**Background**

We supply components to machine builders, who fit them into their own loading, transfer and light handling stations. They need a compact belt-driven linear module: one level axis that arrives complete with its servo motor and is bolted down as a unit. We expect to sell 1,000 a year at a middle price. Cost matters, but not at the expense of a guide that lasts.

**Goals**

- Stroke 400 mm, payload 4 kg, top speed 2 m/s.
- Acceleration of at least 10 m/s² with the full payload.
- Repeatability within ±0.05 mm.
- Dust and small chips kept away from guide and belt over the whole stroke.
- Greasing and belt tensioning from outside, with all covers on.
- 24 V signals for home and both limits. Builders also want to add switches of their own on the other side.
- An overrun at top speed with the payload must be caught at either end without damage.

**Constraints**

- Length up to 680 mm and height up to 70 mm. Width up to 65 mm, not counting the motor, its mounting and leads. The motor may reach 180 mm from the centreline.
- Mass up to 3.5 kg with motor.
- Motor: our stock 100 W, 200 V servo, 0.32 N m, 3,000 rpm rated and 5,000 at most. Pilot 30 mm, four M4 on a 46 mm circle, shaft 8 x 25 mm, length 91 mm. Rotor inertia 0.042 kg cm²; the load may reflect up to 30 times that.
- Tooling interface: four M5 threads on 52 x 42 mm, with two 3 mm pins 42 mm apart on the middle line.
- Machine interface: M5 screws from below in two rows 44 mm apart, at 40, 115, 215, 315, 415 and 515 mm from the free end. Two 5 mm pins, 400 mm apart.
- Indoor use, cycling all day. No holding brake is needed.

The designer's answer:

**What the motor can and cannot do alone**

I start with the motor, since it is given. A 24-tooth pulley of 3 mm pitch moves the belt 72 mm a turn, so 2 m/s needs 1,667 rpm. Driven directly, the 4 kg payload reflects 4 × 0.01146² = 5.25 kg cm², about 125 times the rotor's inertia where 30 is allowed. The force would be only 0.32 × 2π / 0.072 = 28 N. A direct pulley that uses the motor's full 5,000 rpm would move 24 mm a turn. That is eight teeth and a 7.6 mm pitch diameter, smaller than the motor's own shaft.

So a bought 3:1 planetary cartridge goes between them. The reflected inertia falls by nine, to about 14 times the rotor's, and top speed lands on 5,000 rpm. Rated thrust is 0.32 × 3 × 0.95 × 2π / 0.072 = 79.6 N, taken as 79 N. Payload, slider and rotors count as about 5.3 kg, with some 10 N of drag, so 79 N gives (79 − 10) / 5.3 = 13 m/s². The required 10 m/s² takes 63 N. At 2 m/s, 79 N is 158 W, more than the motor's rating, so near top speed this thrust is for accelerating only.

I limit the drive to 1.5 times rated torque, 119 N, to spare the 10 mm belt. Each run is pretensioned to 120 N so that neither goes slack. The cartridge's 6 arcmin of backlash is 72 × 6 / 21,600 = 0.02 mm at the slider, which leaves room within ±0.05 mm.

**Where the motor goes**

In line with the travel, housing, plate and motor would add 145 mm to a body of 611 mm and break the 680 mm limit, besides needing a right-angle gear. Square to the travel, the motor ends 159 mm from the centreline, inside the 180 allowed.

**A guide sized by the end stops**

The payload's weight is trivial; the overrun sizes the guide. At 2 m/s the moving mass carries ½ × 5.3 × 2² = 10.6 J. Two polyurethane buffers at each end, 10 mm across and 15 long, should take it in about 7 mm with a peak near 4 kN. That is an estimate. The next contact, the slider cover's rim on the end piece, comes 8 mm after the buffers touch.

If the moving mass has its centre 25 mm above the buffers, 4 kN pitches the guide with 100 N m. A bought miniature rail narrow enough for this body typically bears a few tens. I therefore put the guide in the base: two hardened 100Cr6 raceways in the walls of a 31 mm channel, with a one-piece steel slider between them on two circuits of 48 balls of 3 mm. The table then lies at 59.5 mm. I estimate 150 N m of pitch before the grooves dent.

The base is extruded 6063, 52 mm wide and 23.5 mm high over its rims. In steel it would weigh nearly three times as much and take the module past 3.5 kg. Raceway seats are milled, the lips are rolled over the raceways' bevels, and both grooves are then ground in one holding. This makes the pair parallel without matching parts. The price is that a worn raceway means a new base.

The slider body is 16MnCr5, milled, case-hardened round the ball circuits and ground. Moulded acetal returns turn the balls back through tunnels in the body.

**Belt, pulleys and the blow that must miss them**

The belt is open-ended polyurethane with steel cords. Both ends lie on one toothed bar in the slider, seven teeth each, under a plate that seats on steel, so the screws cannot crush the belt. The return run passes through a slot under the slider.

The idler sits in a fork that slides on two prongs of the end cap. An M4 screw in the cap draws it back, with 2.5 mm left at nominal belt length. An M3 set screw locks it through a hole in the far cover. The free-end buffers stand on a steel bar across the prong ends, so a blow passes the tensioner by. At the drive end they stand on two posts in the drive block.

The drive pulley runs between two 6000 bearings and carries 2 × 120 = 240 N of belt pull. At peak thrust the 8 mm shaft stub carries 1.37 N m, or 16 × 1,370 / (π × 8³) = 14 MPa. Two 696 bearings carry the idler.

**Closing the slot**

Bellows that fold to a sixth would need some 80 mm at each end, and the length limit forbids it. A steel strip 0.1 mm thick needs none. It lies on magnets in the side covers, and the slider lifts it in a wave of 51 mm radius: about 190,000 × 0.1 / (2 × 51) = 186 MPa on each pass. At 0.2 mm that would double. Felt pads lay it down again, and rubber wipers clean the raceways.

**Making a thousand a year**

Base and side covers justify extrusion dies. End cap, drive block, fork and motor plate are milled from 6061; the motor housing is sawn from square bar and bored. At this volume dies for castings would not pay, and the bores need machining anyway. Sheet-metal pieces are laser-cut. Only the small plastic pieces and the slider's cover are moulded. Pulleys start as toothed aluminium bar, which is cheaper than hobbed steel but wears sooner.

**Leads and signals**

No cable goes to the slider. The motor's two leads end in plugs beside the module. Three flat inductive sensors slide in the far cover's T-slot, each with its own lead. The near cover has the same slot, and a flag passes it, for the builder's switches. The limits open 1 mm past the stroke, 4 mm before the buffers. At peak thrust a move at 0.4 m/s takes 0.4² × 5.3 / (2 × 119) = 0.0036 m to stop, which leaves only about 1 ms for sensor and drive to react. Their delay must be measured and the homing and jog speed lowered to suit; software limits must brake faster moves.

**Order of assembly and service**

The loaded slider runs into the base first. Drive end and free end are pinned and screwed on, then the belt is threaded and clamped. Side covers, strip and slider cover follow. Housing, reducer, plate and motor come last, with both reducer hubs clamped through holes in the housing. Grease nipples stay open in notches of the slider cover.

**Check against the brief**

- Stroke 400 mm: met, with 5 mm more to the buffers at each end.
- Payload 4 kg at 2 m/s: met by calculation, with the motor exactly at its 5,000 rpm limit.
- Acceleration: met up to 1.2 m/s, with 13 m/s² at rated torque; above that the motor passes 3,000 rpm, and its torque there is to be tested.
- Repeatability: to be tested. Backlash takes 0.02 mm.
- Dust: to be tested.
- Cycling all day: to be tested, for the strip's life and the motor's heat. The guide's life isn't shown: its dynamic rating must be worked out and set against the tallest payload at full acceleration. Belt and pulleys need a wear test. No brake is fitted.
- Greasing and tensioning from outside: met.
- Home, limits and the builder's switches: met.
- Size: met. 611 long, 59.5 high, 58.5 wide over both flags, motor to 159 mm.
- Mass: 3.1 kg estimated, to be weighed.
- Motor, tooling and machine interfaces: met. Pilot 30 mm and M4 on 46 mm; M5 on 52 × 42 mm with 3 mm pin holes 42 mm apart; M5 from below in rows 44 mm apart, at the six places asked, counted from the base's free end, which lies 10 mm inside the end cap's outer face, with 5 mm pin holes 400 mm apart.
- Price: not costed; that must be done for 1,000 a year before release.
- Overrun at top speed: to be tested with a low payload, and missed with a tall one. At 4 kN the guide's 150 N m is used up when the moving mass has its centre 37 mm above the buffers, and with 4 kg on board that is only about 10 mm above the table. Before release, hydraulic shock absorbers must replace the buffers at both ends: at an even force, 10.6 J over the same 7 mm is only 1.5 kN. Their stroke is to be worked out for the tallest payload, which the buyer has to name, and they may lengthen the module by no more than the 69 mm still free. The model still has the polyurethane buffers, not the absorbers.

The present buffers' blow of 4 kN also pries at the end pieces. About the lower edge, 4,000 × 28.5 / (2 × (16 + 6²/16)) = 3.1 kN falls on each upper M3, or 620 MPa on 5.03 mm². Class 8.8 screws, which yield at 640, have no margin there. The absorbers' 1.5 kN leaves 620 × 1.5 / 4 = 233 MPa, which these screws bear, but the joint must be tested. The side covers are held only at their ends, with 0.5 mm between them and the slider's waist, so nobody should lean on them. That stays open: their bending under a hand must be worked out, and a fastening to the base between the ends added if they can touch the slider.

design.py (build123d, millimetres) builds the pieces and their assembly, and ends with product, the parts list, where each made piece names the folder of its shop programs. Its other words: bodies: what moves as one, the first standing still; joins: how the copies of a body hold; joints: a tree, each at 0 in the pose drawn; stops: copies that meet at the end of a range; couples: gears, screws, belts and cables; cables: drawn only; order: each copy with the way it comes from, and how far; show: about six seconds of the product at work; stands: false if it is held, hung or bolted down; mounted: what a wall, door or bench holds; bends: pressed aside as the other moves; carries: the load of its use; yearly: how many are made in a year; spec: the ratings, loads, sizes and flows of such a product; drives: what moves each axis; tools: tool points with their payload; unit: two parts of one bought reducer or screw; tolerances: datums, sizes and fits that matter, by piece. Part 1 of 2:

FILE: design.py
"""Belt-driven linear module with an embedded ball guide: 400 mm stroke, 10 mm belt, 100 W servo with a 3:1 reducer."""

import math

from build123d import *


# x runs along the travel from the base's free end, y toward the motor, z up from the base's underside.
PX, NX, PY, NY, PZ, NZ = (1, 0, 0), (-1, 0, 0), (0, 1, 0), (0, -1, 0), (0, 0, 1), (0, 0, -1)
SIDES = (-1, 1)
STAND = (Align.CENTER, Align.CENTER, Align.MIN)

# Screws and holes
PITCH = {2: 0.4, 2.5: 0.45, 3: 0.5, 4: 0.7, 5: 0.8}
CLEAR = {2: 2.2, 2.5: 2.7, 3: 3.4, 4: 4.5}
COUNTERBORE = {2: 4, 3: 6, 4: 8}
SINK_D = {3: 6.8}  # for ISO 10642 heads
POINT_ANGLE = 118
LEAD = 0.4  # lead-in chamfers
GLUE_GAP = 0.1  # on the diameter of a bonded seat

# Base
LENGTH, WIDTH, LEDGE_Z = 540, 52, 21.5
BAND_Z, BAND_DEPTH = (5.5, 15.5), 0.4
CHANNEL_W, FLOOR_Z, RIM_Z = 31, 6, 23.5
MOUNT_X, MOUNT_Y = (40, 115, 215, 315, 415, 515), 22
MOUNT_THREAD = 9  # M5 from below
MOUNT_HOLES = [(x, s * MOUNT_Y, 0) for x in MOUNT_X for s in SIDES]
DATUM_HOLES, DATUM_D, DATUM_DEPTH = [(x, -20.5, 0) for x in (90, 490)], 5, 5  # 5 H7 pin holes underneath
END_SCREWS = [(s * MOUNT_Y, z) for s in SIDES for z in (6.5, 16.5)]
END_THREAD = 8
END_PINS, PIN_D, PIN_L = [(s * MOUNT_Y, 11.5) for s in SIDES], 3, 8
PIN_SEAT, PIN_HOLE = 2.98, 3.1  # tight in the base, free in the end pieces

# Ball guide
# The raceways are slid into milled seats, the base's lips are rolled onto their bevels, and then both grooves are ground in one holding.
# A ball bears 600 N in its arch; the slider bears 16 kN, 150 N m of pitch and 240 N m of roll without denting.
BALL_D, BALL_Y, BALL_Z, BALL_PLAY = 3, 15.1, 14, 0.01  # balls are picked by size for a light preload; drawn with play
ARCH_R = 1.6  # gothic arch, contact at 45 degrees
ARCH_OFFSET = (ARCH_R - BALL_D / 2 - BALL_PLAY) / math.sqrt(2)
RELIEF_W, RELIEF_REACH = 1, 1.65  # at the apex of the slider's grooves; reaches are measured from the ball line
WIRE_SLOT_W, WIRE_SLOT_REACH = 1.2, 2.4  # at the apex of the raceways' grooves, for the pick-up lips and retaining wires
WIRE_D, WIRE_REACH, WIRE_BEND_R = 0.4, 2.1, 0.6
FUNNEL_D, FUNNEL_L, RACE_FUNNEL, RUNNER_FUNNEL = 4, 7, (0, 10), (0.45, 6)  # eased groove ends: offset from the ball line, and slope
RACE_T, RACE_H, RACE_BEVEL = 3.3, 8, 0.8
SEAT_PLAY, BEAD_W = 0.02, 0.8  # the open seat, and the bead that is rolled into each lip
BEAD_CREST = RACE_BEVEL ** 2 / 2 / BEAD_W
RACE_GAP = 0.7  # at each end: a raceway grows in hardening
TUNNEL_Y, TUNNEL_D, TUNNEL_LEAD = 9.8, 3.2, 0.2
TURN_R, TURN_Y = (BALL_Y - TUNNEL_Y) / 2, (BALL_Y + TUNNEL_Y) / 2
ROW_BALLS, ROW_PITCH, TURN_STEP = 21, 3.05, 70

# Side covers, dust strip and clamps
COVER_Y, COVER_T, TOP_Z = 19, 2, 47.5
SLIT_Y, HEAD_Y, HEAD_Z, LIP_Z = 11.5, 14.5, 36.4, 44.5
SLOT_Z, SLOT_MOUTH, SLOT_LIP = 40.2, 2.3, 1
SLOT_H, SLOT_DEPTH = 4.3, 3.2  # T-slot for ISO 4032 M2 nuts
NUT_WINDOW_X, NUT_WINDOW_L = 533.5, 10
COVER_SCREW_X, COVER_GAP = 5, 0.3
MAGNET_W, MAGNET_H = 2.5, 1.5
STRIP_W, STRIP_T = 29, 0.1  # rolled hard, which also makes it magnetic
STRIP_SLOT_L = 6  # the strip's slack is set in these slots
STRIP_SCREW_X, STRIP_SCREW_Y = 4.5, 7.5
STRIP_THREAD = 6.5
STRIP_CLAMP_W, STRIP_CLAMP_T = 8, 0.8

# Belt and pulleys: HTD 3M, 10 wide, 72 mm a turn
BELT_PITCH, BELT_W, BELT_TEETH, PULLEY_TEETH = 3, 10, 392, 24
BELT_BACK, BELT_TOOTH_R, BELT_TOOTH_H, CORD_OFFSET = 1.22, 0.87, 1.17, 0.38
GROOVE_R, GROOVE_DEPTH, TIP_R = 0.93, 1.28, 0.25
FEED_PER_TURN = PULLEY_TEETH * BELT_PITCH
PULLEY_R = FEED_PER_TURN / (2 * math.pi) - CORD_OFFSET
PULLEY_W, FLANGE_D, FLANGE_T, FLANGE_FLARE, FLANGE_SEAT_D, FLANGE_PRESS = 11, 25.4, 1, 0.3, 19, 0.05
STAKE = 0.5  # the seat's rim is staked into the flange's countersink
AXIS_X, AXIS_Z = 575.5, 29
SPAN = (BELT_TEETH - PULLEY_TEETH) * BELT_PITCH / 2
IDLER_X = AXIS_X - SPAN
BELT_LAND_Z = AXIS_Z + PULLEY_R
BELT_TOP_Z = BELT_LAND_Z + BELT_BACK

# End cap
CAP_T, CAP_BOTTOM_Z, CAP_TOP_Z, CAP_UPPER_W, CAP_R = 10, 0.5, 48.5, 38.6, 1.5
CAP_INSIDE_R, RECESS_W = 2.2, 29.4
END_SEAT, TENSION_SEAT = 6, 3.7  # metal left under the screw heads
PRONG_Y, PRONG_H, PRONG_L = 10.2, 8, 42.5  # the prongs guide the fork and carry the stop bar
LOCK_X, LOCK_D, LOCK_L, TAKE_UP = 12, 3, 8, 5  # the lock screw is reached through the far cover; a larger one would spread the prongs

# Idler
IDLER_BEARING, IDLER_PRESS, IDLER_SHOULDER_D, IDLER_SHOULDER_L = (6, 15, 5), 0.014, 13, 2  # the seats are 15 N7, drawn in the middle of that band
IDLER_SEATS = [s * (IDLER_SHOULDER_L + IDLER_BEARING[2]) / 2 for s in SIDES]  # the bearings' middles along the axle
AXLE_D, AXLE_L, AXLE_PRESS = 4, 20, 0.04  # the h8 axle slips through the spacer and is tight in the fork
SPACER_L, SPACER_HOLE, SPACER_PLAY, COLLAR_D, COLLAR_L = 15, 4.02, 0.01, 8.5, 1.8  # a sleeve whose collar is captive between the bearings, with end room
FORK_W, FORK_H, FORK_FRONT, FORK_BACK = 24.4, 11, 5.5, IDLER_X - TAKE_UP / 2
FORK_GAP, FORK_DEPTH, FORK_R, FORK_LEAD = SPACER_L + 0.1, 13.5, 2.2, 0.7
FORK_PLAY = 0.04  # on the prongs: it keeps the axle square within 0.15 degree
FORK_WEB_Y = PRONG_Y - FORK_PLAY / 2

# Drive block
NECK_T, BLOCK_SIDE, BLOCK_T, BLOCK_R = 9.5, 51, 28, 3
BLOCK_AXIS = AXIS_X - LENGTH
BLOCK_TOP_Z = AXIS_Z + BLOCK_SIDE / 2
SPIGOT_D, SPIGOT_PLAY, NEAR_SPIGOT_Y, LIP_D = 35, 0.04, 17, 18
BEARING_COVER_D, BEARING_COVER_T, BEARING_COVER_DEPTH = 20, 0.5, 1
FAR_SPIGOT_Y = 18.5
CHEEK_Y, CHEEK_H, CHEEK_L = 12.05, 10, 10
CORNERS = [(a * 19, b * 19) for a in SIDES for b in SIDES]
CORNER_THREAD = 10
DRIVE_BEARING, BEARING_Y = (10, 26, 8), 7.5
RING_Y = BEARING_Y + DRIVE_BEARING[2]
RING_GROOVE_D, RING_GROOVE_W, RING_T = 27.2, 1.3, 1.2  # DIN 472 for a 26 bore
POCKET_X, POCKET_W, POCKET_R = (-15.5, 14), 14, 5.2
WAY_H, WAY_W, WAY_DEPTH, WAY_OFFSET = 6.4, 15, 25, 11.1  # the belt's ways through the neck
MOUTH_W, MOUTH_DEPTH = 26, 8.5  # room under the strip screws
PLATE_L, PLATE_W, PLATE_T, PLATE_R = 45, 27, 2.5, 2
PLATE_SCREWS = [(a * 15, b * 9.5) for a in SIDES for b in SIDES]
PLATE_THREAD = 4.3

# Drive shaft and reducer
SHAFT_D, SHAFT_PLAY, STUB_D, STUB_Y, HUB_D = 12, 0.02, 8, 19, 15
JOURNAL_D = DRIVE_BEARING[0] + 0.01  # m5
KEY_W, KEY_L, KEY_SEAT, KEYWAY_TO = 4, 10, 2.5, 7.8  # DIN 6885 A 4x4
RATIO, EFFICIENCY = 3, 0.95  # the 4 kg payload then has 14 times the rotor's inertia; the motor allows 30
CLAMP_HUB_D, CLAMP_HUB_L, CLAMP_HUB_SCREW = 25, 10.5, (8, 3.5, 3.5)  # the screw: off the axis, its head's seat, from the hub's inner face
OUTPUT_Y, INPUT_Y, CARRIER_D, SUN_D, QUILL_D = 41, 52.7, 30, 15, 14  # the gear stage lies between the hubs' inner faces
CASE_SCREW_Y, CASE_SCREW_SEAT, CASE_THREAD = 24.5, 21, 8
SHAFT_END_Y = OUTPUT_Y

# Motor housing, plate and motor
HOUSING_L, MOTOR_PLATE_T = 46, 8
HOUSING_Y = BLOCK_T / 2
MOTOR_PLATE_Y = HOUSING_Y + HOUSING_L
MOTOR_Y = MOTOR_PLATE_Y + MOTOR_PLATE_T
KEY_HOLE_D, KEY_HOLE_Y, KEY_HOLE_DROP = 8, OUTPUT_Y - CLAMP_HUB_SCREW[2], 7.5  # for the key of the output hub's screw
REAR_HOLE_D, REAR_HOLE_Y = 4, INPUT_Y + CLAMP_HUB_SCREW[2]  # and of the input hub's
HOUSING_SEAT, PLATE_SEAT, PLATE_SPIGOT_L = 37, 4.5, 2
RIM_SCREWS = [(21.5, 0), (0, 21.5), (-21.5, 0), (0, -21.5)]
RIM_THREAD = 7
MOTOR_SIDE, MOTOR_FLANGE_T, MOTOR_BARREL_L, MOTOR_FRAME_L, MOTOR_L = 40, 4, 52, 70, 91
PILOT_D, PILOT_L, MOTOR_SHAFT_L, MOTOR_PCD = 30, 2.5, 25, 46  # 40 mm servo flange
MOTOR_SCREWS = [(a * MOTOR_PCD / math.sqrt(8), b * MOTOR_PCD / math.sqrt(8)) for a in SIDES for b in SIDES]
POWER_BOX, POWER_FOOT, ENCODER_BOX, ENCODER_RIB = (30, 45, 57), (28, 57, 66), (29, 73, 91), (23, 72, 91)  # reach from the axis; from and to along the motor
SEAM_W, SEAM_DEPTH = 0.5, 0.6
POWER_PLUG, ENCODER_PLUG = (499, 98, AXIS_Z), (508, 139, AXIS_Z + 1)

# Stroke and stops
STROKE, OVERTRAVEL, LIMIT_LEAD = 400, 5, 1  # beyond each end of the stroke: the way to the buffers, and to the limit sensor's opening
FIRST_X = (LENGTH - STROKE) / 2
BUFFER_D, BUFFER_L, BUFFER_HOLE, BUFFER_HOLE_L, BUFFER_Y = 10, 15, 3, 9, 6.7  # 95 Shore A, two at each end
STEM_D, STEM_L, STEM_PRESS, STEM_BARB = 5, 4, 0.2, 0.2
POST_D, POST_SPIGOT_D, POST_SPIGOT_L, POST_PRESS = 10, 6, 7, 0.03
BAR_W, BAR_H, BAR_T, BAR_SCREW_Y, BAR_THREAD = 33.6, 10.4, 6, 14.2, 6

# Slider
SLIDER_X = 314.5
SLIDER_L, TABLE_W, TABLE_Z = 66, 50, 59.5
PAD_L, PAD_W, PAD_PITCH, PAD_Y = 14, 8, 26, 21
PADS = [(k * PAD_PITCH, s * PAD_Y) for k in (-1, 0, 1) for s in SIDES]
TABLE_THREADS = [(x, y, TABLE_Z) for x, y in PADS if x]
TABLE_PINS, TABLE_PIN_DEPTH = [(x, y, TABLE_Z) for x, y in PADS if not x], 4.5
SOLE_Z, SHOULDER_Z, WING_Z, BRIDGE_Z, RAIL_Z = 6.8, 35.2, 48.3, 53, 56.8
RUNNER_Y, WAIST_Y, PASS_W, PASS_Z, ROOT_R = 14.7, 11, 12, 19.8, 0.5
STRIKE_X, BAY_Z, ROOF_Z = -4.5, 22.5, 42.3  # the bay that runs over the idler and the stop bar, and ends in the face that meets the buffers
NEST_X, NEST_W, NEST_R = -17, 14, 5  # room for the idler's flanges between the runners
NOTCH_X, NOTCH_R = 22, 3.1  # the belt leaves through this notch toward the drive
WINDOW_L, WINDOW_W, WINDOW_R, EAR_Z = 47, 11, 2.7, 47.3  # the belt's ends are clamped in this window
STEP_Z, STEP_Y, STEP_R = 51.2, PAD_Y - PAD_W / 2 - ROOT_R, 4.2  # the bridge's ends lie lower, under the falling strip
CATCH_X, CATCH_DEPTH, CATCH_Z = 17, 0.8, 49.7  # rebates for the cover's barbs
NIPPLE_X, NIPPLE_Z = 8.5, 51
GREASE_Y, GREASE_D, FEED_D, DISC_D, DISC_T, NIPPLE_THREAD = 8.5, 3, 2, 4, 0.7, 5
FLAG_SCREWS, FLAG_THREAD = [(-7.3, 51.3), (2, 51.3)], 4.5
RETURN_SCREW_Y, RETURN_SCREW_DZ, RETURN_THREAD = 11, 4.5, 5.5
RETURN_SCREWS = [(s * RETURN_SCREW_Y, BALL_Z + k * RETURN_SCREW_DZ) for s in SIDES for k in SIDES]
RETURN_L, RETURN_H, WIPER_T, WIPER_PLATE_T = 6, 14, 1, 0.8
RETURN_PILOT_D, RETURN_PILOT_L = 3.6, 1  # hollow spigots round the screws set the turn in line with groove and tunnel
RETURN_PILOT_PLAY, RETURN_OVAL = 0.04, 3.3  # one spigot locates; the other is oval, like a diamond pin, and takes 0.1 of error in their distance
SCOOP_X, PICK_X, PICK_W, PICK_REACH = 2.3, 0.6, 0.9, 1.85  # the pick-up lip starts behind the balls, in the raceway's slot
GUIDE_R, GUIDE_H, GUIDE_PLAY, CHEEK_PLAY = 2, 4.8, 0.02, 0.1  # the inner wall of each turn
GATE_ROOM_L, GATE_ROOM_W, GATE_ROOM_DEPTH = 1.4, 1.6, 0.6  # a pocket at each end of the guide's seat takes its gate mark, either way up
HOOK_Y, HOOK_X, HOOK_HOLE, WIRE_BED = 2.15, 4.55, 1, 0.65  # where a retaining wire hooks into a return
BOSS_D, BOSS_H = 3.8, 0.85  # the wiper plate is drawn down onto these, and squeezes the wiper
LIP_PRESS, WIPER_GAP_Z = 0.15, 15.5  # how far the wiper's lips reach into the raceways' flanks; the belt and idler pass above this level
CLAMP_X, CLAMP_W, CLAMP_TEETH, CLAMP_SQUEEZE = 1.5, 10.6, 7, 0.1  # teeth for each end of the belt; the plate's ears seat on steel
CLAMP_L, CLAMP_H = 2 * CLAMP_TEETH * BELT_PITCH + 1, BELT_LAND_Z - SHOULDER_Z
CLAMP_PEG_D, CLAMP_PEG_L, CLAMP_PEG_PLAY, CLAMP_PLATE_L, CLAMP_SCREW_X = 5, 2.5, 0.03, 63, 27.3
CLAMP_SCREWS = [(CLAMP_X + s * CLAMP_SCREW_X, 0) for s in SIDES]
DEFLECTOR_SCREWS, DEFLECTOR_THREAD = [(s * 8.2, 45.5) for s in SIDES], 6
DEFLECTOR_W, DEFLECTOR_T, DEFLECTOR_L, SOFFIT_Z = 21.6, 3, 6, 48.2
FILM_Y, FILM_W, FILM_T = 12.5, 4, 0.25  # two tapes, beside the clamp plate
CREST_X, FOOT_X, CREST_Z = 20, 54, BRIDGE_Z + FILM_T  # the strip's wave inside the slider: radius 51, 190 MPa
WAVE_ANGLE = 18
WAVE_SIN, WAVE_COS = math.sin(math.radians(WAVE_ANGLE)), math.cos(math.radians(WAVE_ANGLE))
WAVE_R = ((FOOT_X - CREST_X) * WAVE_SIN - (CREST_Z - TOP_Z) * WAVE_COS) / (2 - 2 * WAVE_COS)
WAVE_SLOPE = (FOOT_X - CREST_X - 2 * WAVE_R * WAVE_SIN) / WAVE_COS
BAR_X = FIRST_X - OVERTRAVEL + STRIKE_X - BUFFER_L
POST_L = FIRST_X - OVERTRAVEL - SLIDER_L / 2 - BUFFER_L

# Slider cover and flag
HOOD_L, HOOD_W, HOOD_FLAT_L, HOOD_NOSE_W, HOOD_R = 114, 52.8, 84, 42, 4
HOOD_Z, HOOD_TOP_Z, HOOD_NOSE_Z, HOOD_DRAFT = 48, 58.5, 53.3, 0.6
HOOD_WALL, PAD_PLAY, BARB_L, BARB_REACH = 1.1, 0.25, 10, 0.8
SHUT_OFF, WINDOW_SKIRT = 4, 1  # the lean of edges where the mould's halves meet; how far the middle windows reach under the roof
BARB_Z = CATCH_Z - 0.15  # the felt pads take up this play
RIB_T, RIB_PITCH, RIBS = 0.7, 7, 5  # over each felt pad
HOOD_MOUTH_W, HOOD_NOTCH_X, HOOD_NOTCH_Z = 31, (-10.5, 11.5), 54
FELT_X, FELT_L, FELT_W, FELT_T, FELT_SQUEEZE = 52.3, 4.5, 28.6, 5, 0.8  # drawn free, into the strip that it presses down
FELT_Z = TOP_Z + STRIP_T - FELT_SQUEEZE
FELT_SEAT_Z = FELT_Z + FELT_T
FLAG_T, FLAG_R, FLAG_W, FLAG_BACK_X, FLAG_OFFSET, FLAG_Z = 1.2, 1, 11, -10, 4.5, (38, 46.2, 49, 53.7)

# Limit and home sensors: they slide in the far cover's T-slot and see a second flag
VANE_L, VANE_Z = 20, 32  # long enough to keep a limit open until the buffers are fully crushed
SENSOR_L, SENSOR_T, SENSOR_Z, SENSOR_BEVEL, SENSOR_SCREW_X, SENSOR_SEAT = 20, 4.7, (32.8, 42.8), 1.8, 6, 2.3
LIMIT_X = FIRST_X - LIMIT_LEAD - VANE_L / 2
SENSOR_X = (LIMIT_X, LIMIT_X + 45, LENGTH - LIMIT_X)
SENSOR_SCREWS = [(x + s * SENSOR_SCREW_X, SLOT_Z) for x in SENSOR_X for s in SIDES]
SENSOR_LEAD_D, SENSOR_PLUG_D, SENSOR_PLUG_Y, SENSOR_PLUG_RUN = 2.4, 9.6, 34, 45


def along(point, way):
    """The place at a point, with local z along a way."""
    return Plane(origin=point, z_dir=way).location


def across(x, spots):
    return [(x, y, z) for y, z in spots]


def beside(y, spots, x0=0, z0=0):
    return [(x0 + x, y, z0 + z) for x, z in spots]


def point_length(d):
    return d / 2 / math.tan(math.radians(POINT_ANGLE / 2))


def tap_drill(d):
    return round(d - PITCH[d], 2)


def pilot_depth(d, thread):
    return thread + 3 * PITCH[d]


def bore(spots, way, d, depth, lead=0):
    """Flat-bottomed or through holes."""
    with Locations(*[along(p, way) for p in spots]):
        Cylinder(d / 2, depth, align=STAND, mode=Mode.SUBTRACT)
        if lead:
            Cone(d / 2 + lead, d / 2, lead, align=STAND, mode=Mode.SUBTRACT)


def drill(spots, way, d, depth, lead=0):
    """Blind holes that end in the drill's point."""
    bore(spots, way, d, depth, lead)
    with Locations(*[along(p, way) * Pos(0, 0, depth) for p in spots]):
        Cone(d / 2, 0, point_length(d), align=STAND, mode=Mode.SUBTRACT)


def tap(spots, way, d, thread):
    drill(spots, way, tap_drill(d), pilot_depth(d, thread))
    bore(spots, way, d, thread)


def countersunk(spots, way, d, depth):
    bore(spots, way, CLEAR[d], depth, lead=(SINK_D[d] - CLEAR[d]) / 2)


def rectangle(u0, u1, v0, v1, radius=0, mode=Mode.ADD):
    with Locations(((u0 + u1) / 2, (v0 + v1) / 2)):
        if radius:
            RectangleRounded(abs(u1 - u0), abs(v1 - v0), radius, mode=mode)
        else:
            Rectangle(abs(u1 - u0), abs(v1 - v0), mode=mode)


def outline(points, mode=Mode.ADD):
    turn = sum(a[0] * b[1] - a[1] * b[0] for a, b in zip(points, points[1:] + points[:1]))
    Polygon(*(points if turn > 0 else points[::-1]), align=None, mode=mode)


def both_sides(half):
    return half + [(-u, v) for u, v in reversed(half)]


def corners_at(sketch, *points):
    return [v for v in sketch.vertices() if any(abs(abs(v.X) - u) + abs(v.Y - w) < 1e-3 for u, w in points)]


def turned(profile):
    """A piece revolved about z from (radius, z) points."""
    with BuildPart() as piece:
        with BuildSketch(Plane.XZ):
            outline(profile)
        revolve(axis=Axis.Z)
    return piece.part


def arch_section(y, toward):
    """The gothic arch about a ball line at y; its apex points toward +1 or -1."""
    with BuildSketch() as section:
        for s, mode in zip(SIDES, (Mode.ADD, Mode.INTERSECT)):
            with Locations((y - toward * ARCH_OFFSET, BALL_Z + s * ARCH_OFFSET)):
                Circle(ARCH_R, mode=mode)
    return section.sketch


def funnel_axis(x, y, toward, funnel):
    """From the ball line at a groove's end, inward and away from the apex."""
    offset, slope = funnel[0], math.radians(funnel[1])
    return Axis((x, y - toward * offset, BALL_Z), (-math.copysign(math.cos(slope), x), -toward * math.sin(slope), 0))


def ease_groove(half_length, y, toward, funnel):
    axes = [funnel_axis(s * half_length, y, toward, funnel) for s in SIDES]
    with Locations(*[along(axis.position, axis.direction) for axis in axes]):
        Cylinder(FUNNEL_D / 2, 2 * FUNNEL_L, mode=Mode.SUBTRACT)


# ---------------------------------------------------------------- body

def raceway_outline(side, back_bevel):
    face, back, half = CHANNEL_W / 2, CHANNEL_W / 2 + RACE_T, RACE_H / 2
    upper = [(face, half - RACE_BEVEL), (face + RACE_BEVEL, half)] + ([(back - back_bevel, half), (back, half - back_bevel)] if back_bevel else [(back, half)])
    return [(side * y, BALL_Z + z) for y, z in upper] + [(side * y, BALL_Z - z) for y, z in reversed(upper)]


def base_section(rolled):
    """With the seats' lips rolled onto the raceways, or with the seats open between two beads."""
    rim_y, wall, seat = COVER_Y - COVER_T - 0.05, CHANNEL_W / 2, (RACE_H + SEAT_PLAY) / 2
    with BuildSketch() as section:
        outline(both_sides([(WIDTH / 2, 0), (WIDTH / 2, LEDGE_Z), (rim_y, LEDGE_Z), (rim_y, RIM_Z), (wall, RIM_Z), (wall, FLOOR_Z)]))
        fillet(corners_at(section, (WIDTH / 2, 0), (WIDTH / 2, LEDGE_Z), (wall, FLOOR_Z), (rim_y, RIM_Z), (wall, RIM_Z)), 0.5)
        for s in SIDES:
            if rolled:
                outline(raceway_outline(s, 0), Mode.SUBTRACT)
            else:
                crest = wall - BEAD_CREST
                rectangle(s * crest, s * wall, BALL_Z - seat - BEAD_W, BALL_Z + seat + BEAD_W)
                rectangle(s * crest, s * (wall + RACE_T), BALL_Z - seat, BALL_Z + seat, mode=Mode.SUBTRACT)
            y, floor = s * WIDTH / 2, s * (WIDTH / 2 - BAND_DEPTH)
            outline([(y, BAND_Z[0]), (floor, BAND_Z[0] + BAND_DEPTH), (floor, BAND_Z[1] - BAND_DEPTH), (y, BAND_Z[1])], Mode.SUBTRACT)
    return section.sketch


def make_base(rolled=True):
    with BuildPart() as base:
        extrude(Plane.YZ * base_section(rolled), LENGTH, dir=PX)
        bore(MOUNT_HOLES, PZ, tap_drill(5), LEDGE_Z)
        bore(MOUNT_HOLES, PZ, 5, MOUNT_THREAD)
        drill(DATUM_HOLES, PZ, DATUM_D, DATUM_DEPTH + 1, LEAD)
        for x, way in ((0, PX), (LENGTH, NX)):
            tap(across(x, END_SCREWS), way, 3, END_THREAD)
            drill(across(x, END_PINS), way, PIN_SEAT, PIN_L / 2 + 1, 0.3)
    return base.part


def make_raceway():
    with BuildPart() as raceway:
        with BuildSketch(Plane.YZ):
            outline(raceway_outline(1, LEAD))
            add(arch_section(BALL_Y, 1), mode=Mode.SUBTRACT)
            rectangle(BALL_Y, BALL_Y + WIRE_SLOT_REACH, BALL_Z - WIRE_SLOT_W / 2, BALL_Z + WIRE_SLOT_W / 2, mode=Mode.SUBTRACT)
        extrude(amount=LENGTH / 2 - RACE_GAP, both=True)
        ease_groove(LENGTH / 2 - RACE_GAP, BALL_Y, 1, RACE_FUNNEL)
    return raceway.part


def cover_section(side):
    inner, lip, floor = COVER_Y - COVER_T, COVER_Y - SLOT_LIP, COVER_Y - SLOT_DEPTH
    rebate_y, rebate_z = SLIT_Y + MAGNET_W + 0.1, TOP_Z - MAGNET_H
    with BuildSketch() as section:
        outline([(side * y, z) for y, z in (
            (inner, LEDGE_Z), (COVER_Y, LEDGE_Z), (COVER_Y, TOP_Z), (rebate_y, TOP_Z), (rebate_y, rebate_z), (SLIT_Y, rebate_z),
            (SLIT_Y, LIP_Z), (HEAD_Y, LIP_Z), (HEAD_Y, HEAD_Z), (inner, HEAD_Z))])
        fillet(corners_at(section, (COVER_Y, TOP_Z)), 1)
        fillet(corners_at(section, (COVER_Y, LEDGE_Z), (SLIT_Y, LIP_Z), (HEAD_Y, LIP_Z), (HEAD_Y, HEAD_Z), (inner, HEAD_Z)), 0.6)
        rectangle(side * floor, side * COVER_Y, SLOT_Z - SLOT_MOUTH / 2, SLOT_Z + SLOT_MOUTH / 2, mode=Mode.SUBTRACT)
        rectangle(side * floor, side * lip, SLOT_Z - SLOT_H / 2, SLOT_Z + SLOT_H / 2, mode=Mode.SUBTRACT)
    return section.sketch


COVER_SCREWS = [(COVER_SCREW_X, AXIS_Z), (LENGTH - COVER_SCREW_X, AXIS_Z)]


def side_cover(side):
    with BuildPart() as cover:
        extrude(Plane.YZ.offset(COVER_GAP) * cover_section(side), LENGTH - 2 * COVER_GAP, dir=PX)
        bore(beside(side * COVER_Y, COVER_SCREWS), (0, -side, 0), CLEAR[4], COVER_T)
        with BuildSketch(Plane.XZ.offset(-side * COVER_Y)):
            with Locations((NUT_WINDOW_X, SLOT_Z)):
                SlotOverall(NUT_WINDOW_L, SLOT_H)
        extrude(amount=SLOT_LIP, both=True, mode=Mode.SUBTRACT)
        if side > 0:
            bore([(LOCK_X, COVER_Y, AXIS_Z)], NY, CLEAR[4], COVER_T)  # for the lock screw
    return cover.part


def make_near_cover():
    return side_cover(-1)


def make_far_cover():
    return side_cover(1)


STRIP_SCREWS = [(x, s * STRIP_SCREW_Y) for x in (-STRIP_SCREW_X, LENGTH + STRIP_SCREW_X) for s in SIDES]
STRIP_START = -STRIP_SCREW_X - STRIP_CLAMP_W / 2
STRIP_BENDS = [(SLIDER_X - FOOT_X - STRIP_START, 1), (WAVE_SLOPE, -1), (2 * CREST_X, -1), (WAVE_SLOPE, 1)]  # a straight, then a turn up or down
STRIP_TAIL = LENGTH - STRIP_START - SLIDER_X - FOOT_X


def make_dust_strip():
    """Flat when free; the deflectors and felt pads carry its wave along with the slider."""
    with BuildPart() as strip:
        with BuildSketch(Plane.XZ):
            with BuildLine():
                for lift in (0, STRIP_T):
                    at, heading = Vector(STRIP_START, TOP_Z + lift), Vector(PX)
                    for straight, turn in STRIP_BENDS:
                        run = Line(at, at + heading * straight)
                        bend = JernArc(run @ 1, heading, WAVE_R + turn * (STRIP_T / 2 - lift), turn * WAVE_ANGLE)
                        at, heading = bend @ 1, bend % 1
                    Line(at, at + heading * STRIP_TAIL)
                for end in (STRIP_START, LENGTH - STRIP_START):
                    Line((end, TOP_Z), (end, TOP_Z + STRIP_T))
            make_face()
        extrude(amount=STRIP_W / 2, both=True)
        with BuildSketch(Plane.XY.offset(TOP_Z)):
            with Locations(*STRIP_SCREWS):
                SlotOverall(STRIP_SLOT_L, CLEAR[4])
        extrude(amount=STRIP_T, mode=Mode.SUBTRACT)
    return strip.part


def make_strip_clamp():
    with BuildPart() as clamp:
        with BuildSketch():
            RectangleRounded(STRIP_CLAMP_W, STRIP_W, 0.8)
            with GridLocations(0, 2 * STRIP_SCREW_Y, 1, 2):
                Circle(CLEAR[4] / 2, mode=Mode.SUBTRACT)
        extrude(amount=STRIP_CLAMP_T)
    return clamp.part


# ---------------------------------------------------------------- free end

def end_section():
    """The stepped outline that the end cap and the drive block's neck share."""
    lower, upper = WIDTH / 2, CAP_UPPER_W / 2
    with BuildSketch() as section:
        outline(both_sides([(lower, CAP_BOTTOM_Z), (lower, LEDGE_Z), (upper, LEDGE_Z), (upper, CAP_TOP_Z)]))
        fillet(corners_at(section, (lower, CAP_BOTTOM_Z), (lower, LEDGE_Z), (upper, CAP_TOP_Z)), CAP_R)
        fillet(corners_at(section, (upper, LEDGE_Z)), CAP_INSIDE_R)
        rectangle(-RECESS_W / 2, RECESS_W / 2, TOP_Z, CAP_TOP_Z, mode=Mode.SUBTRACT)
    return section.sketch


def cheek_section(inner_y, height):
    """The two lugs that the side covers are screwed to."""
    with BuildSketch() as section:
        for s in SIDES:
            rectangle(s * inner_y, s * (COVER_Y - COVER_T), AXIS_Z - height / 2, AXIS_Z + height / 2)
    return section.sketch


BAR_SCREWS = [(s * BAR_SCREW_Y, AXIS_Z) for s in SIDES]
BUFFERS = [(s * BUFFER_Y, AXIS_Z) for s in SIDES]


def make_end_cap():
    with BuildPart() as cap:
        extrude(Plane.YZ * end_section(), CAP_T, dir=NX)
        extrude(Plane.YZ * cheek_section(PRONG_Y, PRONG_H), PRONG_L, dir=PX)
        bore(across(0, END_SCREWS), NX, CLEAR[3], CAP_T)
        bore(across(-CAP_T, END_SCREWS), PX, COUNTERBORE[3], CAP_T - END_SEAT)
        drill(across(0, END_PINS), NX, PIN_HOLE, PIN_L / 2 + 1.5, 0.3)
        bore([(0, 0, AXIS_Z)], NX, CLEAR[4], CAP_T)
        bore([(-CAP_T, 0, AXIS_Z)], PX, COUNTERBORE[4], CAP_T - TENSION_SEAT)
        tap([(-STRIP_SCREW_X, s * STRIP_SCREW_Y, TOP_Z) for s in SIDES], NZ, 4, STRIP_THREAD)
        tap(across(PRONG_L, BAR_SCREWS), NX, 2.5, BAR_THREAD)
        bore([(LOCK_X, PRONG_Y, AXIS_Z)], PY, LOCK_D, COVER_Y)
        for s in SIDES:
            bore([(COVER_SCREW_X, s * PRONG_Y, AXIS_Z)], (0, s, 0), 4, COVER_Y)
    return cap.part


def make_stop_bar():
    """It lies on the ends of the prongs, with a tongue between them, so that a blow passes the tensioner by."""
    with BuildPart() as bar:
        with BuildSketch(Plane.YZ.offset(BAR_X)):
            with Locations((0, AXIS_Z)):
                RectangleRounded(BAR_W, BAR_H, 1)
        extrude(amount=PRONG_L - BAR_X)
        with BuildSketch(Plane.YZ.offset(BAR_X)):
            with Locations((0, AXIS_Z)):
                Rectangle(2 * PRONG_Y - 0.2, BAR_H)
        extrude(amount=-BAR_T)
        bore(across(BAR_X, BUFFERS), NX, STEM_D, BAR_T, 0.3)
        bore(across(BAR_X, BAR_SCREWS), NX, CLEAR[2.5], BAR_T)
    return bar.part


def make_idler_fork():
    """Origin on the axle. A groove in each side runs on a prong of the end cap."""
    arm = FORK_GAP / 2
    with BuildPart() as fork:
        with BuildSketch() as plan:
            rectangle(-FORK_BACK, FORK_FRONT, -FORK_W / 2, FORK_W / 2, 1)
            rectangle(-FORK_DEPTH, FORK_BACK, -arm, arm, FORK_R, Mode.SUBTRACT)
            chamfer(corners_at(plan, (FORK_FRONT, arm), (FORK_FRONT, -arm)), FORK_LEAD)
        extrude(amount=FORK_H / 2, both=True)
        with BuildSketch(Plane.YZ):
            for s in SIDES:
                rectangle(s * FORK_WEB_Y, s * FORK_W, -(PRONG_H + FORK_PLAY) / 2, (PRONG_H + FORK_PLAY) / 2)
        extrude(amount=FORK_BACK, both=True, mode=Mode.SUBTRACT)
        for s in SIDES:
            bore([(0, s * FORK_WEB_Y, 0)], (0, -s, 0), AXLE_D - AXLE_PRESS, FORK_WEB_Y, 0.3)
        bore([(-FORK_BACK, 0, 0)], PX, 4, FORK_BACK)
    return fork.part


def pulley_section():
    with BuildSketch() as section:
        Circle(PULLEY_R)
        with PolarLocations(PULLEY_R - GROOVE_DEPTH + 2 * GROOVE_R, PULLEY_TEETH):
            SlotOverall(4 * GROOVE_R, 2 * GROOVE_R, mode=Mode.SUBTRACT)
        fillet([v for v in section.vertices() if math.hypot(v.X, v.Y) > PULLEY_R - 0.01], TIP_R)
    return section.sketch


def flange_seats(hub_d, staked):
    """Both seats of a pulley's flanges: with their rims staked, or as turned, longer by the metal that the staking moves."""
    seat, end = FLANGE_SEAT_D / 2, PULLEY_W / 2 + FLANGE_T
    rim = seat - FLANGE_PRESS / 2 + STAKE
    spare = seat * STAKE ** 2 / (seat ** 2 - hub_d ** 2 / 4)
    half = [(0, end), (rim, end), (seat, end - rim + seat)] if staked else [(0, end + spare), (seat, end + spare)]
    return turned(half + [(r, -z) for r, z in reversed(half)])


def make_idler_pulley(staked=True):
    with BuildPart() as pulley:
        extrude(pulley_section(), PULLEY_W / 2, both=True)
        add(flange_seats(IDLER_BEARING[1], staked))
        Hole(IDLER_SHOULDER_D / 2)
        end = pulley.part.bounding_box().max.Z
        for s in SIDES:
            bore([(0, 0, s * end)], (0, 0, -s), IDLER_BEARING[1] - IDLER_PRESS, end - IDLER_SHOULDER_L / 2, 0.3)
    return pulley.part


def make_pulley_flange():
    hole, rim = (FLANGE_SEAT_D - FLANGE_PRESS) / 2, FLANGE_D / 2
    return turned([(hole + 0.1, 0), (PULLEY_R, 0), (rim, FLANGE_FLARE), (rim, FLANGE_T), (hole + STAKE, FLANGE_T), (hole, FLANGE_T - STAKE), (hole, 0.1)])


def make_idler_spacer():
    hole, journal, end = SPACER_HOLE / 2, (IDLER_BEARING[0] - SPACER_PLAY) / 2, SPACER_L / 2
    half = [(hole, end - 0.3), (hole + 0.3, end), (journal - 0.3, end), (journal, end - 0.3), (journal, COLLAR_L / 2), (COLLAR_D / 2, COLLAR_L / 2)]
    return turned(half + [(r, -z) for r, z in reversed(half)])


def make_buffer():
    stem, r, hole = (STEM_D + STEM_PRESS) / 2, BUFFER_D / 2, BUFFER_HOLE / 2
    return turned([(0, -STEM_L), (stem - LEAD, -STEM_L), (stem + STEM_BARB, 1.2 - STEM_L), (stem, 1.6 - STEM_L), (stem + 0.03, 0), (r, 0),
                   (r - 0.15, BUFFER_L - 1), (r - 1.2, BUFFER_L), (hole, BUFFER_L), (hole - 0.1, BUFFER_L - BUFFER_HOLE_L), (0, BUFFER_L - BUFFER_HOLE_L)])


# ---------------------------------------------------------------- drive end

def make_drive_block():
    """Origin at the foot of the face that meets the base."""
    half, bottom = BLOCK_SIDE / 2, AXIS_Z - BLOCK_SIDE / 2
    rear, axis = BLOCK_AXIS + half, (BLOCK_AXIS, AXIS_Z)
    with BuildPart() as block:
        extrude(Plane.YZ * end_section(), NECK_T, dir=PX)
        extrude(Plane.YZ * cheek_section(CHEEK_Y, CHEEK_H), CHEEK_L, dir=NX)
        with BuildSketch(Plane.XZ) as box:
            knee = NECK_T + 8
            outline([(NECK_T, CAP_BOTTOM_Z), (knee, bottom), (rear, bottom), (rear, BLOCK_TOP_Z), (NECK_T, BLOCK_TOP_Z)])
            fillet(corners_at(box, (rear, bottom), (rear, BLOCK_TOP_Z), (NECK_T, BLOCK_TOP_Z)), BLOCK_R)
            fillet(corners_at(box, (knee, bottom)), 8)
        extrude(amount=BLOCK_T / 2, both=True)
        for s, reach in ((-1, NEAR_SPIGOT_Y), (1, FAR_SPIGOT_Y)):
            with Locations(along((BLOCK_AXIS, 0, AXIS_Z), (0, s, 0))):
                Cylinder((SPIGOT_D - SPIGOT_PLAY) / 2, reach, align=STAND)
            chamfer(block.faces().filter_by(Axis.Y).filter_by_position(Axis.Y, s * reach - 0.01, s * reach + 0.01).sort_by(SortBy.AREA)[-1].edges(), LEAD)
        bore(beside(FAR_SPIGOT_Y, [axis]), NY, DRIVE_BEARING[1], FAR_SPIGOT_Y + RING_Y, LEAD)
        bore(beside(RING_Y, [axis]), PY, RING_GROOVE_D, RING_GROOVE_W)
        bore(beside(-NEAR_SPIGOT_Y, [axis]), PY, LIP_D, NEAR_SPIGOT_Y)
        bore(beside(-NEAR_SPIGOT_Y, [axis]), PY, BEARING_COVER_D + GLUE_GAP, BEARING_COVER_DEPTH, LEAD)
        with BuildSketch(Plane.XY.offset(AXIS_Z - WAY_OFFSET - WAY_H / 2)):
            rectangle(BLOCK_AXIS + POCKET_X[0], BLOCK_AXIS + POCKET_X[1], -POCKET_W / 2, POCKET_W / 2, POCKET_R)
        extrude(amount=BLOCK_SIDE, mode=Mode.SUBTRACT)
        with BuildSketch(Plane.YZ):
            with Locations(*[(0, AXIS_Z + s * WAY_OFFSET) for s in SIDES]):
                SlotOverall(WAY_W, WAY_H)
        extrude(amount=WAY_DEPTH, mode=Mode.SUBTRACT)
        with BuildSketch(Plane.YZ):
            with Locations((0, AXIS_Z + WAY_OFFSET)):
                SlotOverall(MOUTH_W, WAY_H)
        extrude(amount=MOUTH_DEPTH, mode=Mode.SUBTRACT)
        bore(beside(-BLOCK_T / 2, CORNERS, *axis), PY, tap_drill(4), BLOCK_T)
        for s in SIDES:
            bore(beside(s * BLOCK_T / 2, CORNERS, *axis), (0, -s, 0), 4, CORNER_THREAD)
            bore([(-COVER_SCREW_X, s * CHEEK_Y, AXIS_Z)], (0, s, 0), 4, COVER_Y)
        tap([(BLOCK_AXIS + x, y, BLOCK_TOP_Z) for x, y in PLATE_SCREWS], NZ, 3, PLATE_THREAD)
        bore([(STRIP_SCREW_X, s * STRIP_SCREW_Y, TOP_Z) for s in SIDES], NZ, 4, TOP_Z - AXIS_Z - WAY_OFFSET)
        bore(across(0, END_SCREWS), PX, CLEAR[3], NECK_T)
        bore(across(NECK_T, END_SCREWS), NX, COUNTERBORE[3], NECK_T - END_SEAT)
        drill(across(0, END_PINS), PX, PIN_HOLE, PIN_L / 2 + 1.5, 0.3)
        drill(across(0, BUFFERS), PX, POST_SPIGOT_D, POST_SPIGOT_L + 2, LEAD)
    return block.part


def make_top_plate():
    with BuildPart() as plate:
        with BuildSketch():
            RectangleRounded(PLATE_L, PLATE_W, PLATE_R)
        extrude(amount=PLATE_T)
        countersunk([(x, y, PLATE_T) for x, y in PLATE_SCREWS], NZ, 3, PLATE_T)
    return plate.part


def make_bearing_cover():
    with BuildPart() as cover:
        Cylinder(BEARING_COVER_D / 2, BEARING_COVER_T, align=STAND)
    return cover.part


def make_stop_post():
    spigot, r = (POST_SPIGOT_D + POST_PRESS) / 2, POST_D / 2
    with BuildPart() as post:
        add(turned([(0, -POST_SPIGOT_L), (spigot - LEAD, -POST_SPIGOT_L), (spigot, 2 * LEAD - POST_SPIGOT_L), (spigot, 0), (r, 0),
                    (r, POST_L - LEAD), (r - LEAD, POST_L), (0, POST_L)]))
        drill([(0, 0, POST_L)], NZ, STEM_D, STEM_L + 1, 0.3)
    return post.part


def make_drive_shaft():
    """Along z, with the origin under the pulley's middle."""
    seat, journal, stub = (SHAFT_D - SHAFT_PLAY) / 2, JOURNAL_D / 2, STUB_D / 2
    with BuildPart() as shaft:
        add(turned([(0, -RING_Y), (journal - LEAD, -RING_Y), (journal, LEAD - RING_Y), (journal, -BEARING_Y),
                    (seat - 0.2, -BEARING_Y), (seat, 0.2 - BEARING_Y), (seat, BEARING_Y - 0.2), (seat - 0.2, BEARING_Y),
                    (journal, BEARING_Y), (journal, STUB_Y - LEAD), (journal - LEAD, STUB_Y), (stub, STUB_Y),
                    (stub, SHAFT_END_Y - LEAD), (stub - LEAD, SHAFT_END_Y), (0, SHAFT_END_Y)]))
        with BuildSketch(Plane.YZ.offset(SHAFT_D / 2 - KEY_SEAT)):
            SlotOverall(KEY_L, KEY_W, rotation=90)
        extrude(amount=KEY_W, mode=Mode.SUBTRACT)
    return shaft.part


def make_drive_pulley(staked=True):
    end = BEARING_Y - 0.03
    with BuildPart() as pulley:
        extrude(pulley_section(), PULLEY_W / 2, both=True)
        add(flange_seats(HUB_D, staked))
        Cylinder(HUB_D / 2, 2 * end)
        for s in SIDES:
            bore([(0, 0, s * end)], (0, 0, -s), SHAFT_D, end, 0.3)
        with BuildSketch():
            rectangle(0, KEYWAY_TO, -KEY_W / 2, KEY_W / 2)
        extrude(amount=end, both=True, mode=Mode.SUBTRACT)
    return pulley.part


def make_motor_housing():
    """On the pulley's axis, from the face that meets the drive block."""
    with BuildPart() as housing:
        with BuildSketch(Plane.XZ):
            RectangleRounded(BLOCK_SIDE, BLOCK_SIDE, BLOCK_R)
        extrude(amount=-HOUSING_L)
        bore([(0, 0, 0)], PY, SPIGOT_D, HOUSING_L, LEAD)
        bore([(0, HOUSING_L, 0)], NY, SPIGOT_D, LEAD, LEAD)
        bore(beside(0, CORNERS), PY, CLEAR[4], HOUSING_L)
        bore(beside(HOUSING_L, CORNERS), NY, COUNTERBORE[4], HOUSING_L - HOUSING_SEAT)
        tap(beside(HOUSING_L, RIM_SCREWS), NY, 3, RIM_THREAD)
        half = BLOCK_SIDE / 2
        bore([(-half, KEY_HOLE_Y - HOUSING_Y, -KEY_HOLE_DROP)], PX, KEY_HOLE_D, half)
        bore([(half, REAR_HOLE_Y - HOUSING_Y, CLAMP_HUB_SCREW[0])], NX, REAR_HOLE_D, half)
        bore([(half, CASE_SCREW_Y - HOUSING_Y, 0)], NX, CLEAR[4], half)  # holds the reducer's case
        bore([(half, CASE_SCREW_Y - HOUSING_Y, 0)], NX, COUNTERBORE[4], half - CASE_SCREW_SEAT)
    return housing.part


def make_motor_plate():
    with BuildPart() as plate:
        with BuildSketch(Plane.XZ):
            RectangleRounded(BLOCK_SIDE, BLOCK_SIDE, BLOCK_R)
        extrude(amount=-MOTOR_PLATE_T)
        with BuildSketch(Plane.XZ):
            Circle((SPIGOT_D - SPIGOT_PLAY) / 2)
        extrude(amount=PLATE_SPIGOT_L)
        chamfer(plate.edges().group_by(Axis.Y)[0], LEAD)
        bore([(0, MOTOR_PLATE_T, 0)], NY, PILOT_D, MOTOR_PLATE_T + PLATE_SPIGOT_L, LEAD)
        bore(beside(0, MOTOR_SCREWS), PY, 4, MOTOR_PLATE_T)
        bore(beside(0, RIM_SCREWS), PY, CLEAR[3], MOTOR_PLATE_T)
        bore(beside(MOTOR_PLATE_T, RIM_SCREWS), NY, COUNTERBORE[3], MOTOR_PLATE_T - PLATE_SEAT)
    return plate.part


# ---------------------------------------------------------------- slider

def slider_section():
    edge, rail = TABLE_W / 2, PAD_Y - PAD_W / 2
    with BuildSketch() as section:
        outline(both_sides([(PASS_W / 2, PASS_Z), (PASS_W / 2, SOLE_Z), (RUNNER_Y, SOLE_Z), (RUNNER_Y, SHOULDER_Z), (WAIST_Y, SHOULDER_Z),
                            (WAIST_Y, WING_Z), (edge, WING_Z), (edge, RAIL_Z), (rail, RAIL_Z), (rail, BRIDGE_Z)]))
        fillet(corners_at(section, (PASS_W / 2, PASS_Z), (WAIST_Y, SHOULDER_Z), (WAIST_Y, WING_Z), (rail, BRIDGE_Z)), ROOT_R)
        for s in SIDES:
            add(arch_section(s * BALL_Y, -s), mode=Mode.SUBTRACT)
            with Locations((s * BALL_Y, BALL_Z)):
                SlotOverall(2 * RELIEF_REACH, RELIEF_W, mode=Mode.SUBTRACT)
    return section.sketch

def make_slider_body():
    """Origin on the base's underside, below the table's middle."""
    end, edge = SLIDER_L / 2, TABLE_W / 2
    with BuildPart() as body:
        extrude(Plane.YZ * slider_section(), end, dir=PX, both=True)
        with Locations(*[(x, y, RAIL_Z) for x, y in PADS]):
            Box(PAD_L, PAD_W, TABLE_Z - RAIL_Z, align=STAND)
        with BuildSketch(Plane.XZ):  # the bay and the belt's notch
            rectangle(-SLIDER_L, STRIKE_X, BAY_Z, ROOF_Z, NOTCH_R)
            rectangle(NOTCH_X, SLIDER_L, SHOULDER_Z, ROOF_Z, NOTCH_R)
        extrude(amount=RUNNER_Y, both=True, mode=Mode.SUBTRACT)
        with BuildSketch():
            rectangle(-SLIDER_L, NEST_X, -NEST_W / 2, NEST_W / 2, NEST_R)
        extrude(amount=BAY_Z, mode=Mode.SUBTRACT)
        with BuildSketch(Plane.XY.offset(STEP_Z)):
            for s in SIDES:
                rectangle(s * CREST_X, s * SLIDER_L, -STEP_Y, STEP_Y, STEP_R)
        extrude(amount=BRIDGE_Z - STEP_Z, mode=Mode.SUBTRACT)
        with BuildSketch(Plane.XY.offset(EAR_Z)):
            Rectangle(SLIDER_L, WINDOW_W)
        extrude(amount=BRIDGE_Z - EAR_Z, mode=Mode.SUBTRACT)
        with BuildSketch(Plane.XY.offset(SHOULDER_Z)):
            with Locations((CLAMP_X, 0)):
                RectangleRounded(WINDOW_L, WINDOW_W, WINDOW_R)
        extrude(amount=EAR_Z - SHOULDER_Z, mode=Mode.SUBTRACT)
        with BuildSketch(Plane.XZ.offset(edge), Plane.XZ.offset(-edge)):
            for s in SIDES:
                rectangle(s * CATCH_X, s * SLIDER_L, SHOULDER_Z, CATCH_Z, NOTCH_R)
        extrude(amount=CATCH_DEPTH, both=True, mode=Mode.SUBTRACT)
        bore(TABLE_THREADS, NZ, 5, TABLE_Z - WING_Z)
        drill(TABLE_PINS, NZ, PIN_D, TABLE_PIN_DEPTH + 0.7, 0.3)
        bore([(x, y, EAR_Z) for x, y in CLAMP_SCREWS], NZ, 3, EAR_Z - ROOF_Z)
        drill([(CLAMP_X, 0, SHOULDER_Z)], NZ, CLAMP_PEG_D, CLAMP_PEG_L + 1, 0.3)
        for s in SIDES:
            ease_groove(end, s * BALL_Y, -s, RUNNER_FUNNEL)
            bore([(s * end, k * TUNNEL_Y, BALL_Z) for k in SIDES], (-s, 0, 0), TUNNEL_D, end, TUNNEL_LEAD)
            drill(across(s * end, RETURN_SCREWS), (-s, 0, 0), RETURN_PILOT_D, RETURN_PILOT_L + 0.1)
            tap(across(s * end, RETURN_SCREWS), (-s, 0, 0), 2, RETURN_THREAD)
            tap(across(s * end, DEFLECTOR_SCREWS), (-s, 0, 0), 2.5, DEFLECTOR_THREAD)
            tap([(NIPPLE_X, s * edge, NIPPLE_Z)], (0, -s, 0), 3, NIPPLE_THREAD)
            bore([(NIPPLE_X, s * edge, NIPPLE_Z)], (0, -s, 0), FEED_D, edge - GREASE_Y)
            drill([(NIPPLE_X, s * GREASE_Y, BRIDGE_Z)], NZ, GREASE_D, BRIDGE_Z - BALL_Z - TUNNEL_D / 2)
            bore([(NIPPLE_X, s * GREASE_Y, BRIDGE_Z)], NZ, DISC_D + GLUE_GAP, DISC_T)
            tap(beside(s * edge, FLAG_SCREWS), (0, -s, 0), 2, FLAG_THREAD)
    return body.part


def make_ball_return():
    """Origin on the slider's end face, in the middle of the turn; the raceway lies toward +y. The return guide is the turn's inner wall."""
    screws = [(RETURN_SCREW_Y - TURN_Y, s * RETURN_SCREW_DZ) for s in SIDES]
    lip = [(1.3, PICK_W / 2), (PICK_REACH, PICK_W / 2)]
    scoop = [(-0.3, 1.35), (0.4, 1.35), (1, 0.95), *lip]
    spigot = (RETURN_PILOT_D - RETURN_PILOT_PLAY) / 2
    with BuildPart() as cap:
        with BuildSketch(Plane.YZ):
            rectangle(NEST_W / 2 - TURN_Y, TURN_R, -RETURN_H / 2, RETURN_H / 2, 1)
        extrude(amount=RETURN_L, taper=1)
        for half, reach, draft in ((scoop, RETURN_L, 1), (lip, PICK_X, 0)):  # they lift the balls out of the raceway at a tangent
            with BuildSketch(Plane.YZ.offset(SCOOP_X)):
                outline([(TURN_R + y, z) for y, z in half] + [(TURN_R + y, -z) for y, z in reversed(half)])
            extrude(amount=reach - SCOOP_X, taper=draft)
        with BuildSketch(Plane.YZ.offset(RETURN_L)):
            with Locations(*screws):
                Circle(BOSS_D / 2)
        extrude(amount=BOSS_H, taper=1)
        with BuildSketch(Plane.YZ):
            with Locations(screws[0]):
                Circle(spigot)
            with Locations(screws[1]):
                Ellipse(spigot, RETURN_OVAL / 2)
        extrude(amount=-RETURN_PILOT_L)
        add(turn_room(), mode=Mode.SUBTRACT)
        bore(across(-RETURN_PILOT_L, screws), PX, CLEAR[2], RETURN_PILOT_L + RETURN_L + BOSS_H)
        hook = HOOK_Y - 0.15
        with BuildSketch(Plane.YZ.offset(RETURN_L)):  # the bed of the retaining wire
            rectangle(hook, 2 * TURN_R, -HOOK_HOLE / 2, HOOK_HOLE / 2)
        extrude(amount=-WIRE_BED, mode=Mode.SUBTRACT)
        bore([(RETURN_L, hook, 0)], NX, HOOK_HOLE, RETURN_L - HOOK_X + 0.1)
    return cap.part


def turn_room():
    """The balls' way round the turn, and the seat of the return guide with its two pockets."""
    with BuildPart() as room:
        with BuildSketch(Plane.XZ):
            Rectangle(GUIDE_R, GUIDE_H, align=(Align.MIN, Align.CENTER))
            Rectangle(TURN_R, TUNNEL_D, align=(Align.MIN, Align.CENTER))
            with Locations((TURN_R, 0)):
                Circle(TUNNEL_D / 2)
        revolve(axis=Axis.Z)
        with BuildSketch(Plane.YZ):
            SlotOverall(GUIDE_H + 2 * GATE_ROOM_DEPTH, GATE_ROOM_W, rotation=90)
        extrude(amount=GATE_ROOM_L, taper=1)
    return room.part


def make_return_guide():
    """A half spool that the balls run round, shut in between a ball return and the slider; origin as the return's."""
    with BuildPart() as guide:
        with BuildSketch(Plane.YZ):
            Rectangle(GUIDE_R - GUIDE_PLAY, GUIDE_H - 2 * CHEEK_PLAY, align=(Align.MIN, Align.CENTER))
            with Locations((TURN_R, 0)):
                Circle(TUNNEL_D / 2, mode=Mode.SUBTRACT)
        revolve(axis=-Axis.Z, revolution_arc=180)
    return guide.part


def wire_corners():
    """From one hook's tip to the other's, about the middle of a ball circuit."""
    tip, leg, back = SLIDER_L / 2 + HOOK_X, SLIDER_L / 2 + RETURN_L - WIRE_D / 2 - 0.05, TURN_R + WIRE_REACH
    return both_sides([(tip, HOOK_Y), (leg, HOOK_Y), (leg, back)])


def make_retaining_wire():
    """It keeps the loaded row in the slider's groove when the slider is off the raceways."""
    with BuildPart() as wire:
        with BuildLine() as path:
            FilletPolyline(*wire_corners(), radius=WIRE_BEND_R)
        with BuildSketch(Plane(origin=wire_corners()[0], z_dir=PX)):
            Circle(WIRE_D / 2)
        sweep(path=path.wire())
    return wire.part


def wiper_section(setback, hole_d, lips):
    """Seen along the travel, about the ball line."""
    edge, low = CHANNEL_W / 2 - setback, FLOOR_Z + 0.4 - BALL_Z
    with BuildSketch() as section:
        rectangle(-edge, edge, low, BAY_Z - BALL_Z, 1)
        rectangle(-NEST_W / 2, NEST_W / 2, WIPER_GAP_Z - BALL_Z, BAY_Z, 0.5, Mode.SUBTRACT)
        for s in SIDES if lips else ():
            with Locations((s * BALL_Y, 0)):
                Circle(BALL_D / 2 + LIP_PRESS)
                RectangleRounded(2 * WIRE_SLOT_REACH, WIRE_SLOT_W, 0.3)
        with Locations(*[(y, z - BALL_Z) for y, z in RETURN_SCREWS]):
            Circle(hole_d / 2, mode=Mode.SUBTRACT)
    return section.sketch


def make_wiper():
    with BuildPart() as wiper:
        extrude(wiper_section(0.2, BOSS_D + 0.1, True), WIPER_T, dir=PZ)
    return wiper.part


def make_wiper_plate():
    with BuildPart() as plate:
        extrude(wiper_section(0.7, CLEAR[2], False), WIPER_PLATE_T, dir=PZ)
    return plate.part


CLAMP_GROOVES = [(k + 0.5) * BELT_PITCH for k in range(-CLAMP_TEETH, CLAMP_TEETH)]


def make_belt_clamp():
    """Origin in the middle of the toothed face, where the belt's ends meet. The peg underneath passes the thrust to the slider."""
    with BuildPart() as clamp:
        with BuildSketch():
            RectangleRounded(CLAMP_L, CLAMP_W, 0.5)
        extrude(amount=-CLAMP_H)
        with BuildSketch(Plane.XY.offset(-CLAMP_H)):
            Circle((CLAMP_PEG_D - CLAMP_PEG_PLAY) / 2)
        extrude(amount=-CLAMP_PEG_L)
        chamfer(clamp.edges().group_by(Axis.Z)[0], LEAD)
        with BuildSketch(Plane.XZ):
            with Locations(*[(x, 2 - GROOVE_DEPTH) for x in CLAMP_GROOVES]):
                SlotOverall(4, 2, rotation=90)
        extrude(amount=CLAMP_W, both=True, mode=Mode.SUBTRACT)
    return clamp.part


def make_clamp_plate():
    """Origin on the base's underside, below the belt clamp. Its ears seat on the slider, so the screws cannot crush the belt."""
    with BuildPart() as plate:
        with BuildSketch(Plane.XY.offset(EAR_Z)):
            RectangleRounded(CLAMP_PLATE_L, CLAMP_W, 1)
        extrude(amount=STEP_Z - EAR_Z)
        with BuildSketch(Plane.XY.offset(EAR_Z)):
            Rectangle(CLAMP_L, CLAMP_W)
        extrude(amount=BELT_TOP_Z - CLAMP_SQUEEZE - EAR_Z)
        chamfer(plate.edges().group_by(Axis.Z)[0].filter_by(Axis.Y), LEAD)
        countersunk([(s * CLAMP_SCREW_X, 0, STEP_Z) for s in SIDES], NZ, 3, STEP_Z - EAR_Z)
    return plate.part


def make_strip_deflector():
    """Origin on the slider's end face; its back follows the underside of the strip's wave."""
    radius = WAVE_R - STRIP_T / 2
    with BuildPart() as deflector:
        with BuildSketch(Plane.YZ):
            rectangle(-DEFLECTOR_W / 2, DEFLECTOR_W / 2, ROOF_Z, CREST_Z + 1, 1)
        extrude(amount=DEFLECTOR_L, taper=1)
        with BuildSketch(Plane.XZ):
            with Locations((CREST_X - SLIDER_L / 2, CREST_Z - radius)):
                Circle(radius)
            outline([(DEFLECTOR_T, 0), (DEFLECTOR_T, SOFFIT_Z), (2 * DEFLECTOR_L, SOFFIT_Z + 0.2), (2 * DEFLECTOR_L, 0)], Mode.SUBTRACT)
        extrude(amount=DEFLECTOR_W, both=True, mode=Mode.INTERSECT)
        bore(across(0, DEFLECTOR_SCREWS), PX, CLEAR[2.5], DEFLECTOR_T)
    return deflector.part


def hood_block(inset, top, edge_r):
    """The cover's drafted plan, set in by a wall, under a roof that falls toward both noses."""
    flat, nose, side, tip = HOOD_FLAT_L / 2, HOOD_L / 2 - inset, HOOD_W / 2 - inset, HOOD_NOSE_W / 2 - inset
    slope = (HOOD_TOP_Z - HOOD_NOSE_Z) / (HOOD_L / 2 - flat)
    with BuildPart() as block:
        with BuildSketch(Plane.XY.offset(HOOD_Z)) as plan:
            outline(both_sides([(flat, -side), (nose, -tip), (nose, tip), (flat, side)]))
            fillet(corners_at(plan, (nose, tip), (nose, -tip)), HOOD_R - inset)
        extrude(amount=TABLE_Z - HOOD_Z, taper=HOOD_DRAFT)
        with BuildSketch(Plane.XZ):
            outline(both_sides([(nose + 1, HOOD_Z - 1), (nose + 1, top - slope * (nose + 1 - flat)), (flat, top)]))
        extrude(amount=HOOD_W, both=True, mode=Mode.INTERSECT)
        roof = [f for f in block.faces() if f.normal_at().Z > 0.5]
        fillet([e for f in roof for e in f.edges() if abs(e.center().Y) > 1 or abs(e.center().X) > flat + 1], edge_r)
    return block.part


def hood_outside():
    return hood_block(0, HOOD_TOP_Z, 0.5)


def shut_off(height):
    return height * math.tan(math.radians(SHUT_OFF))
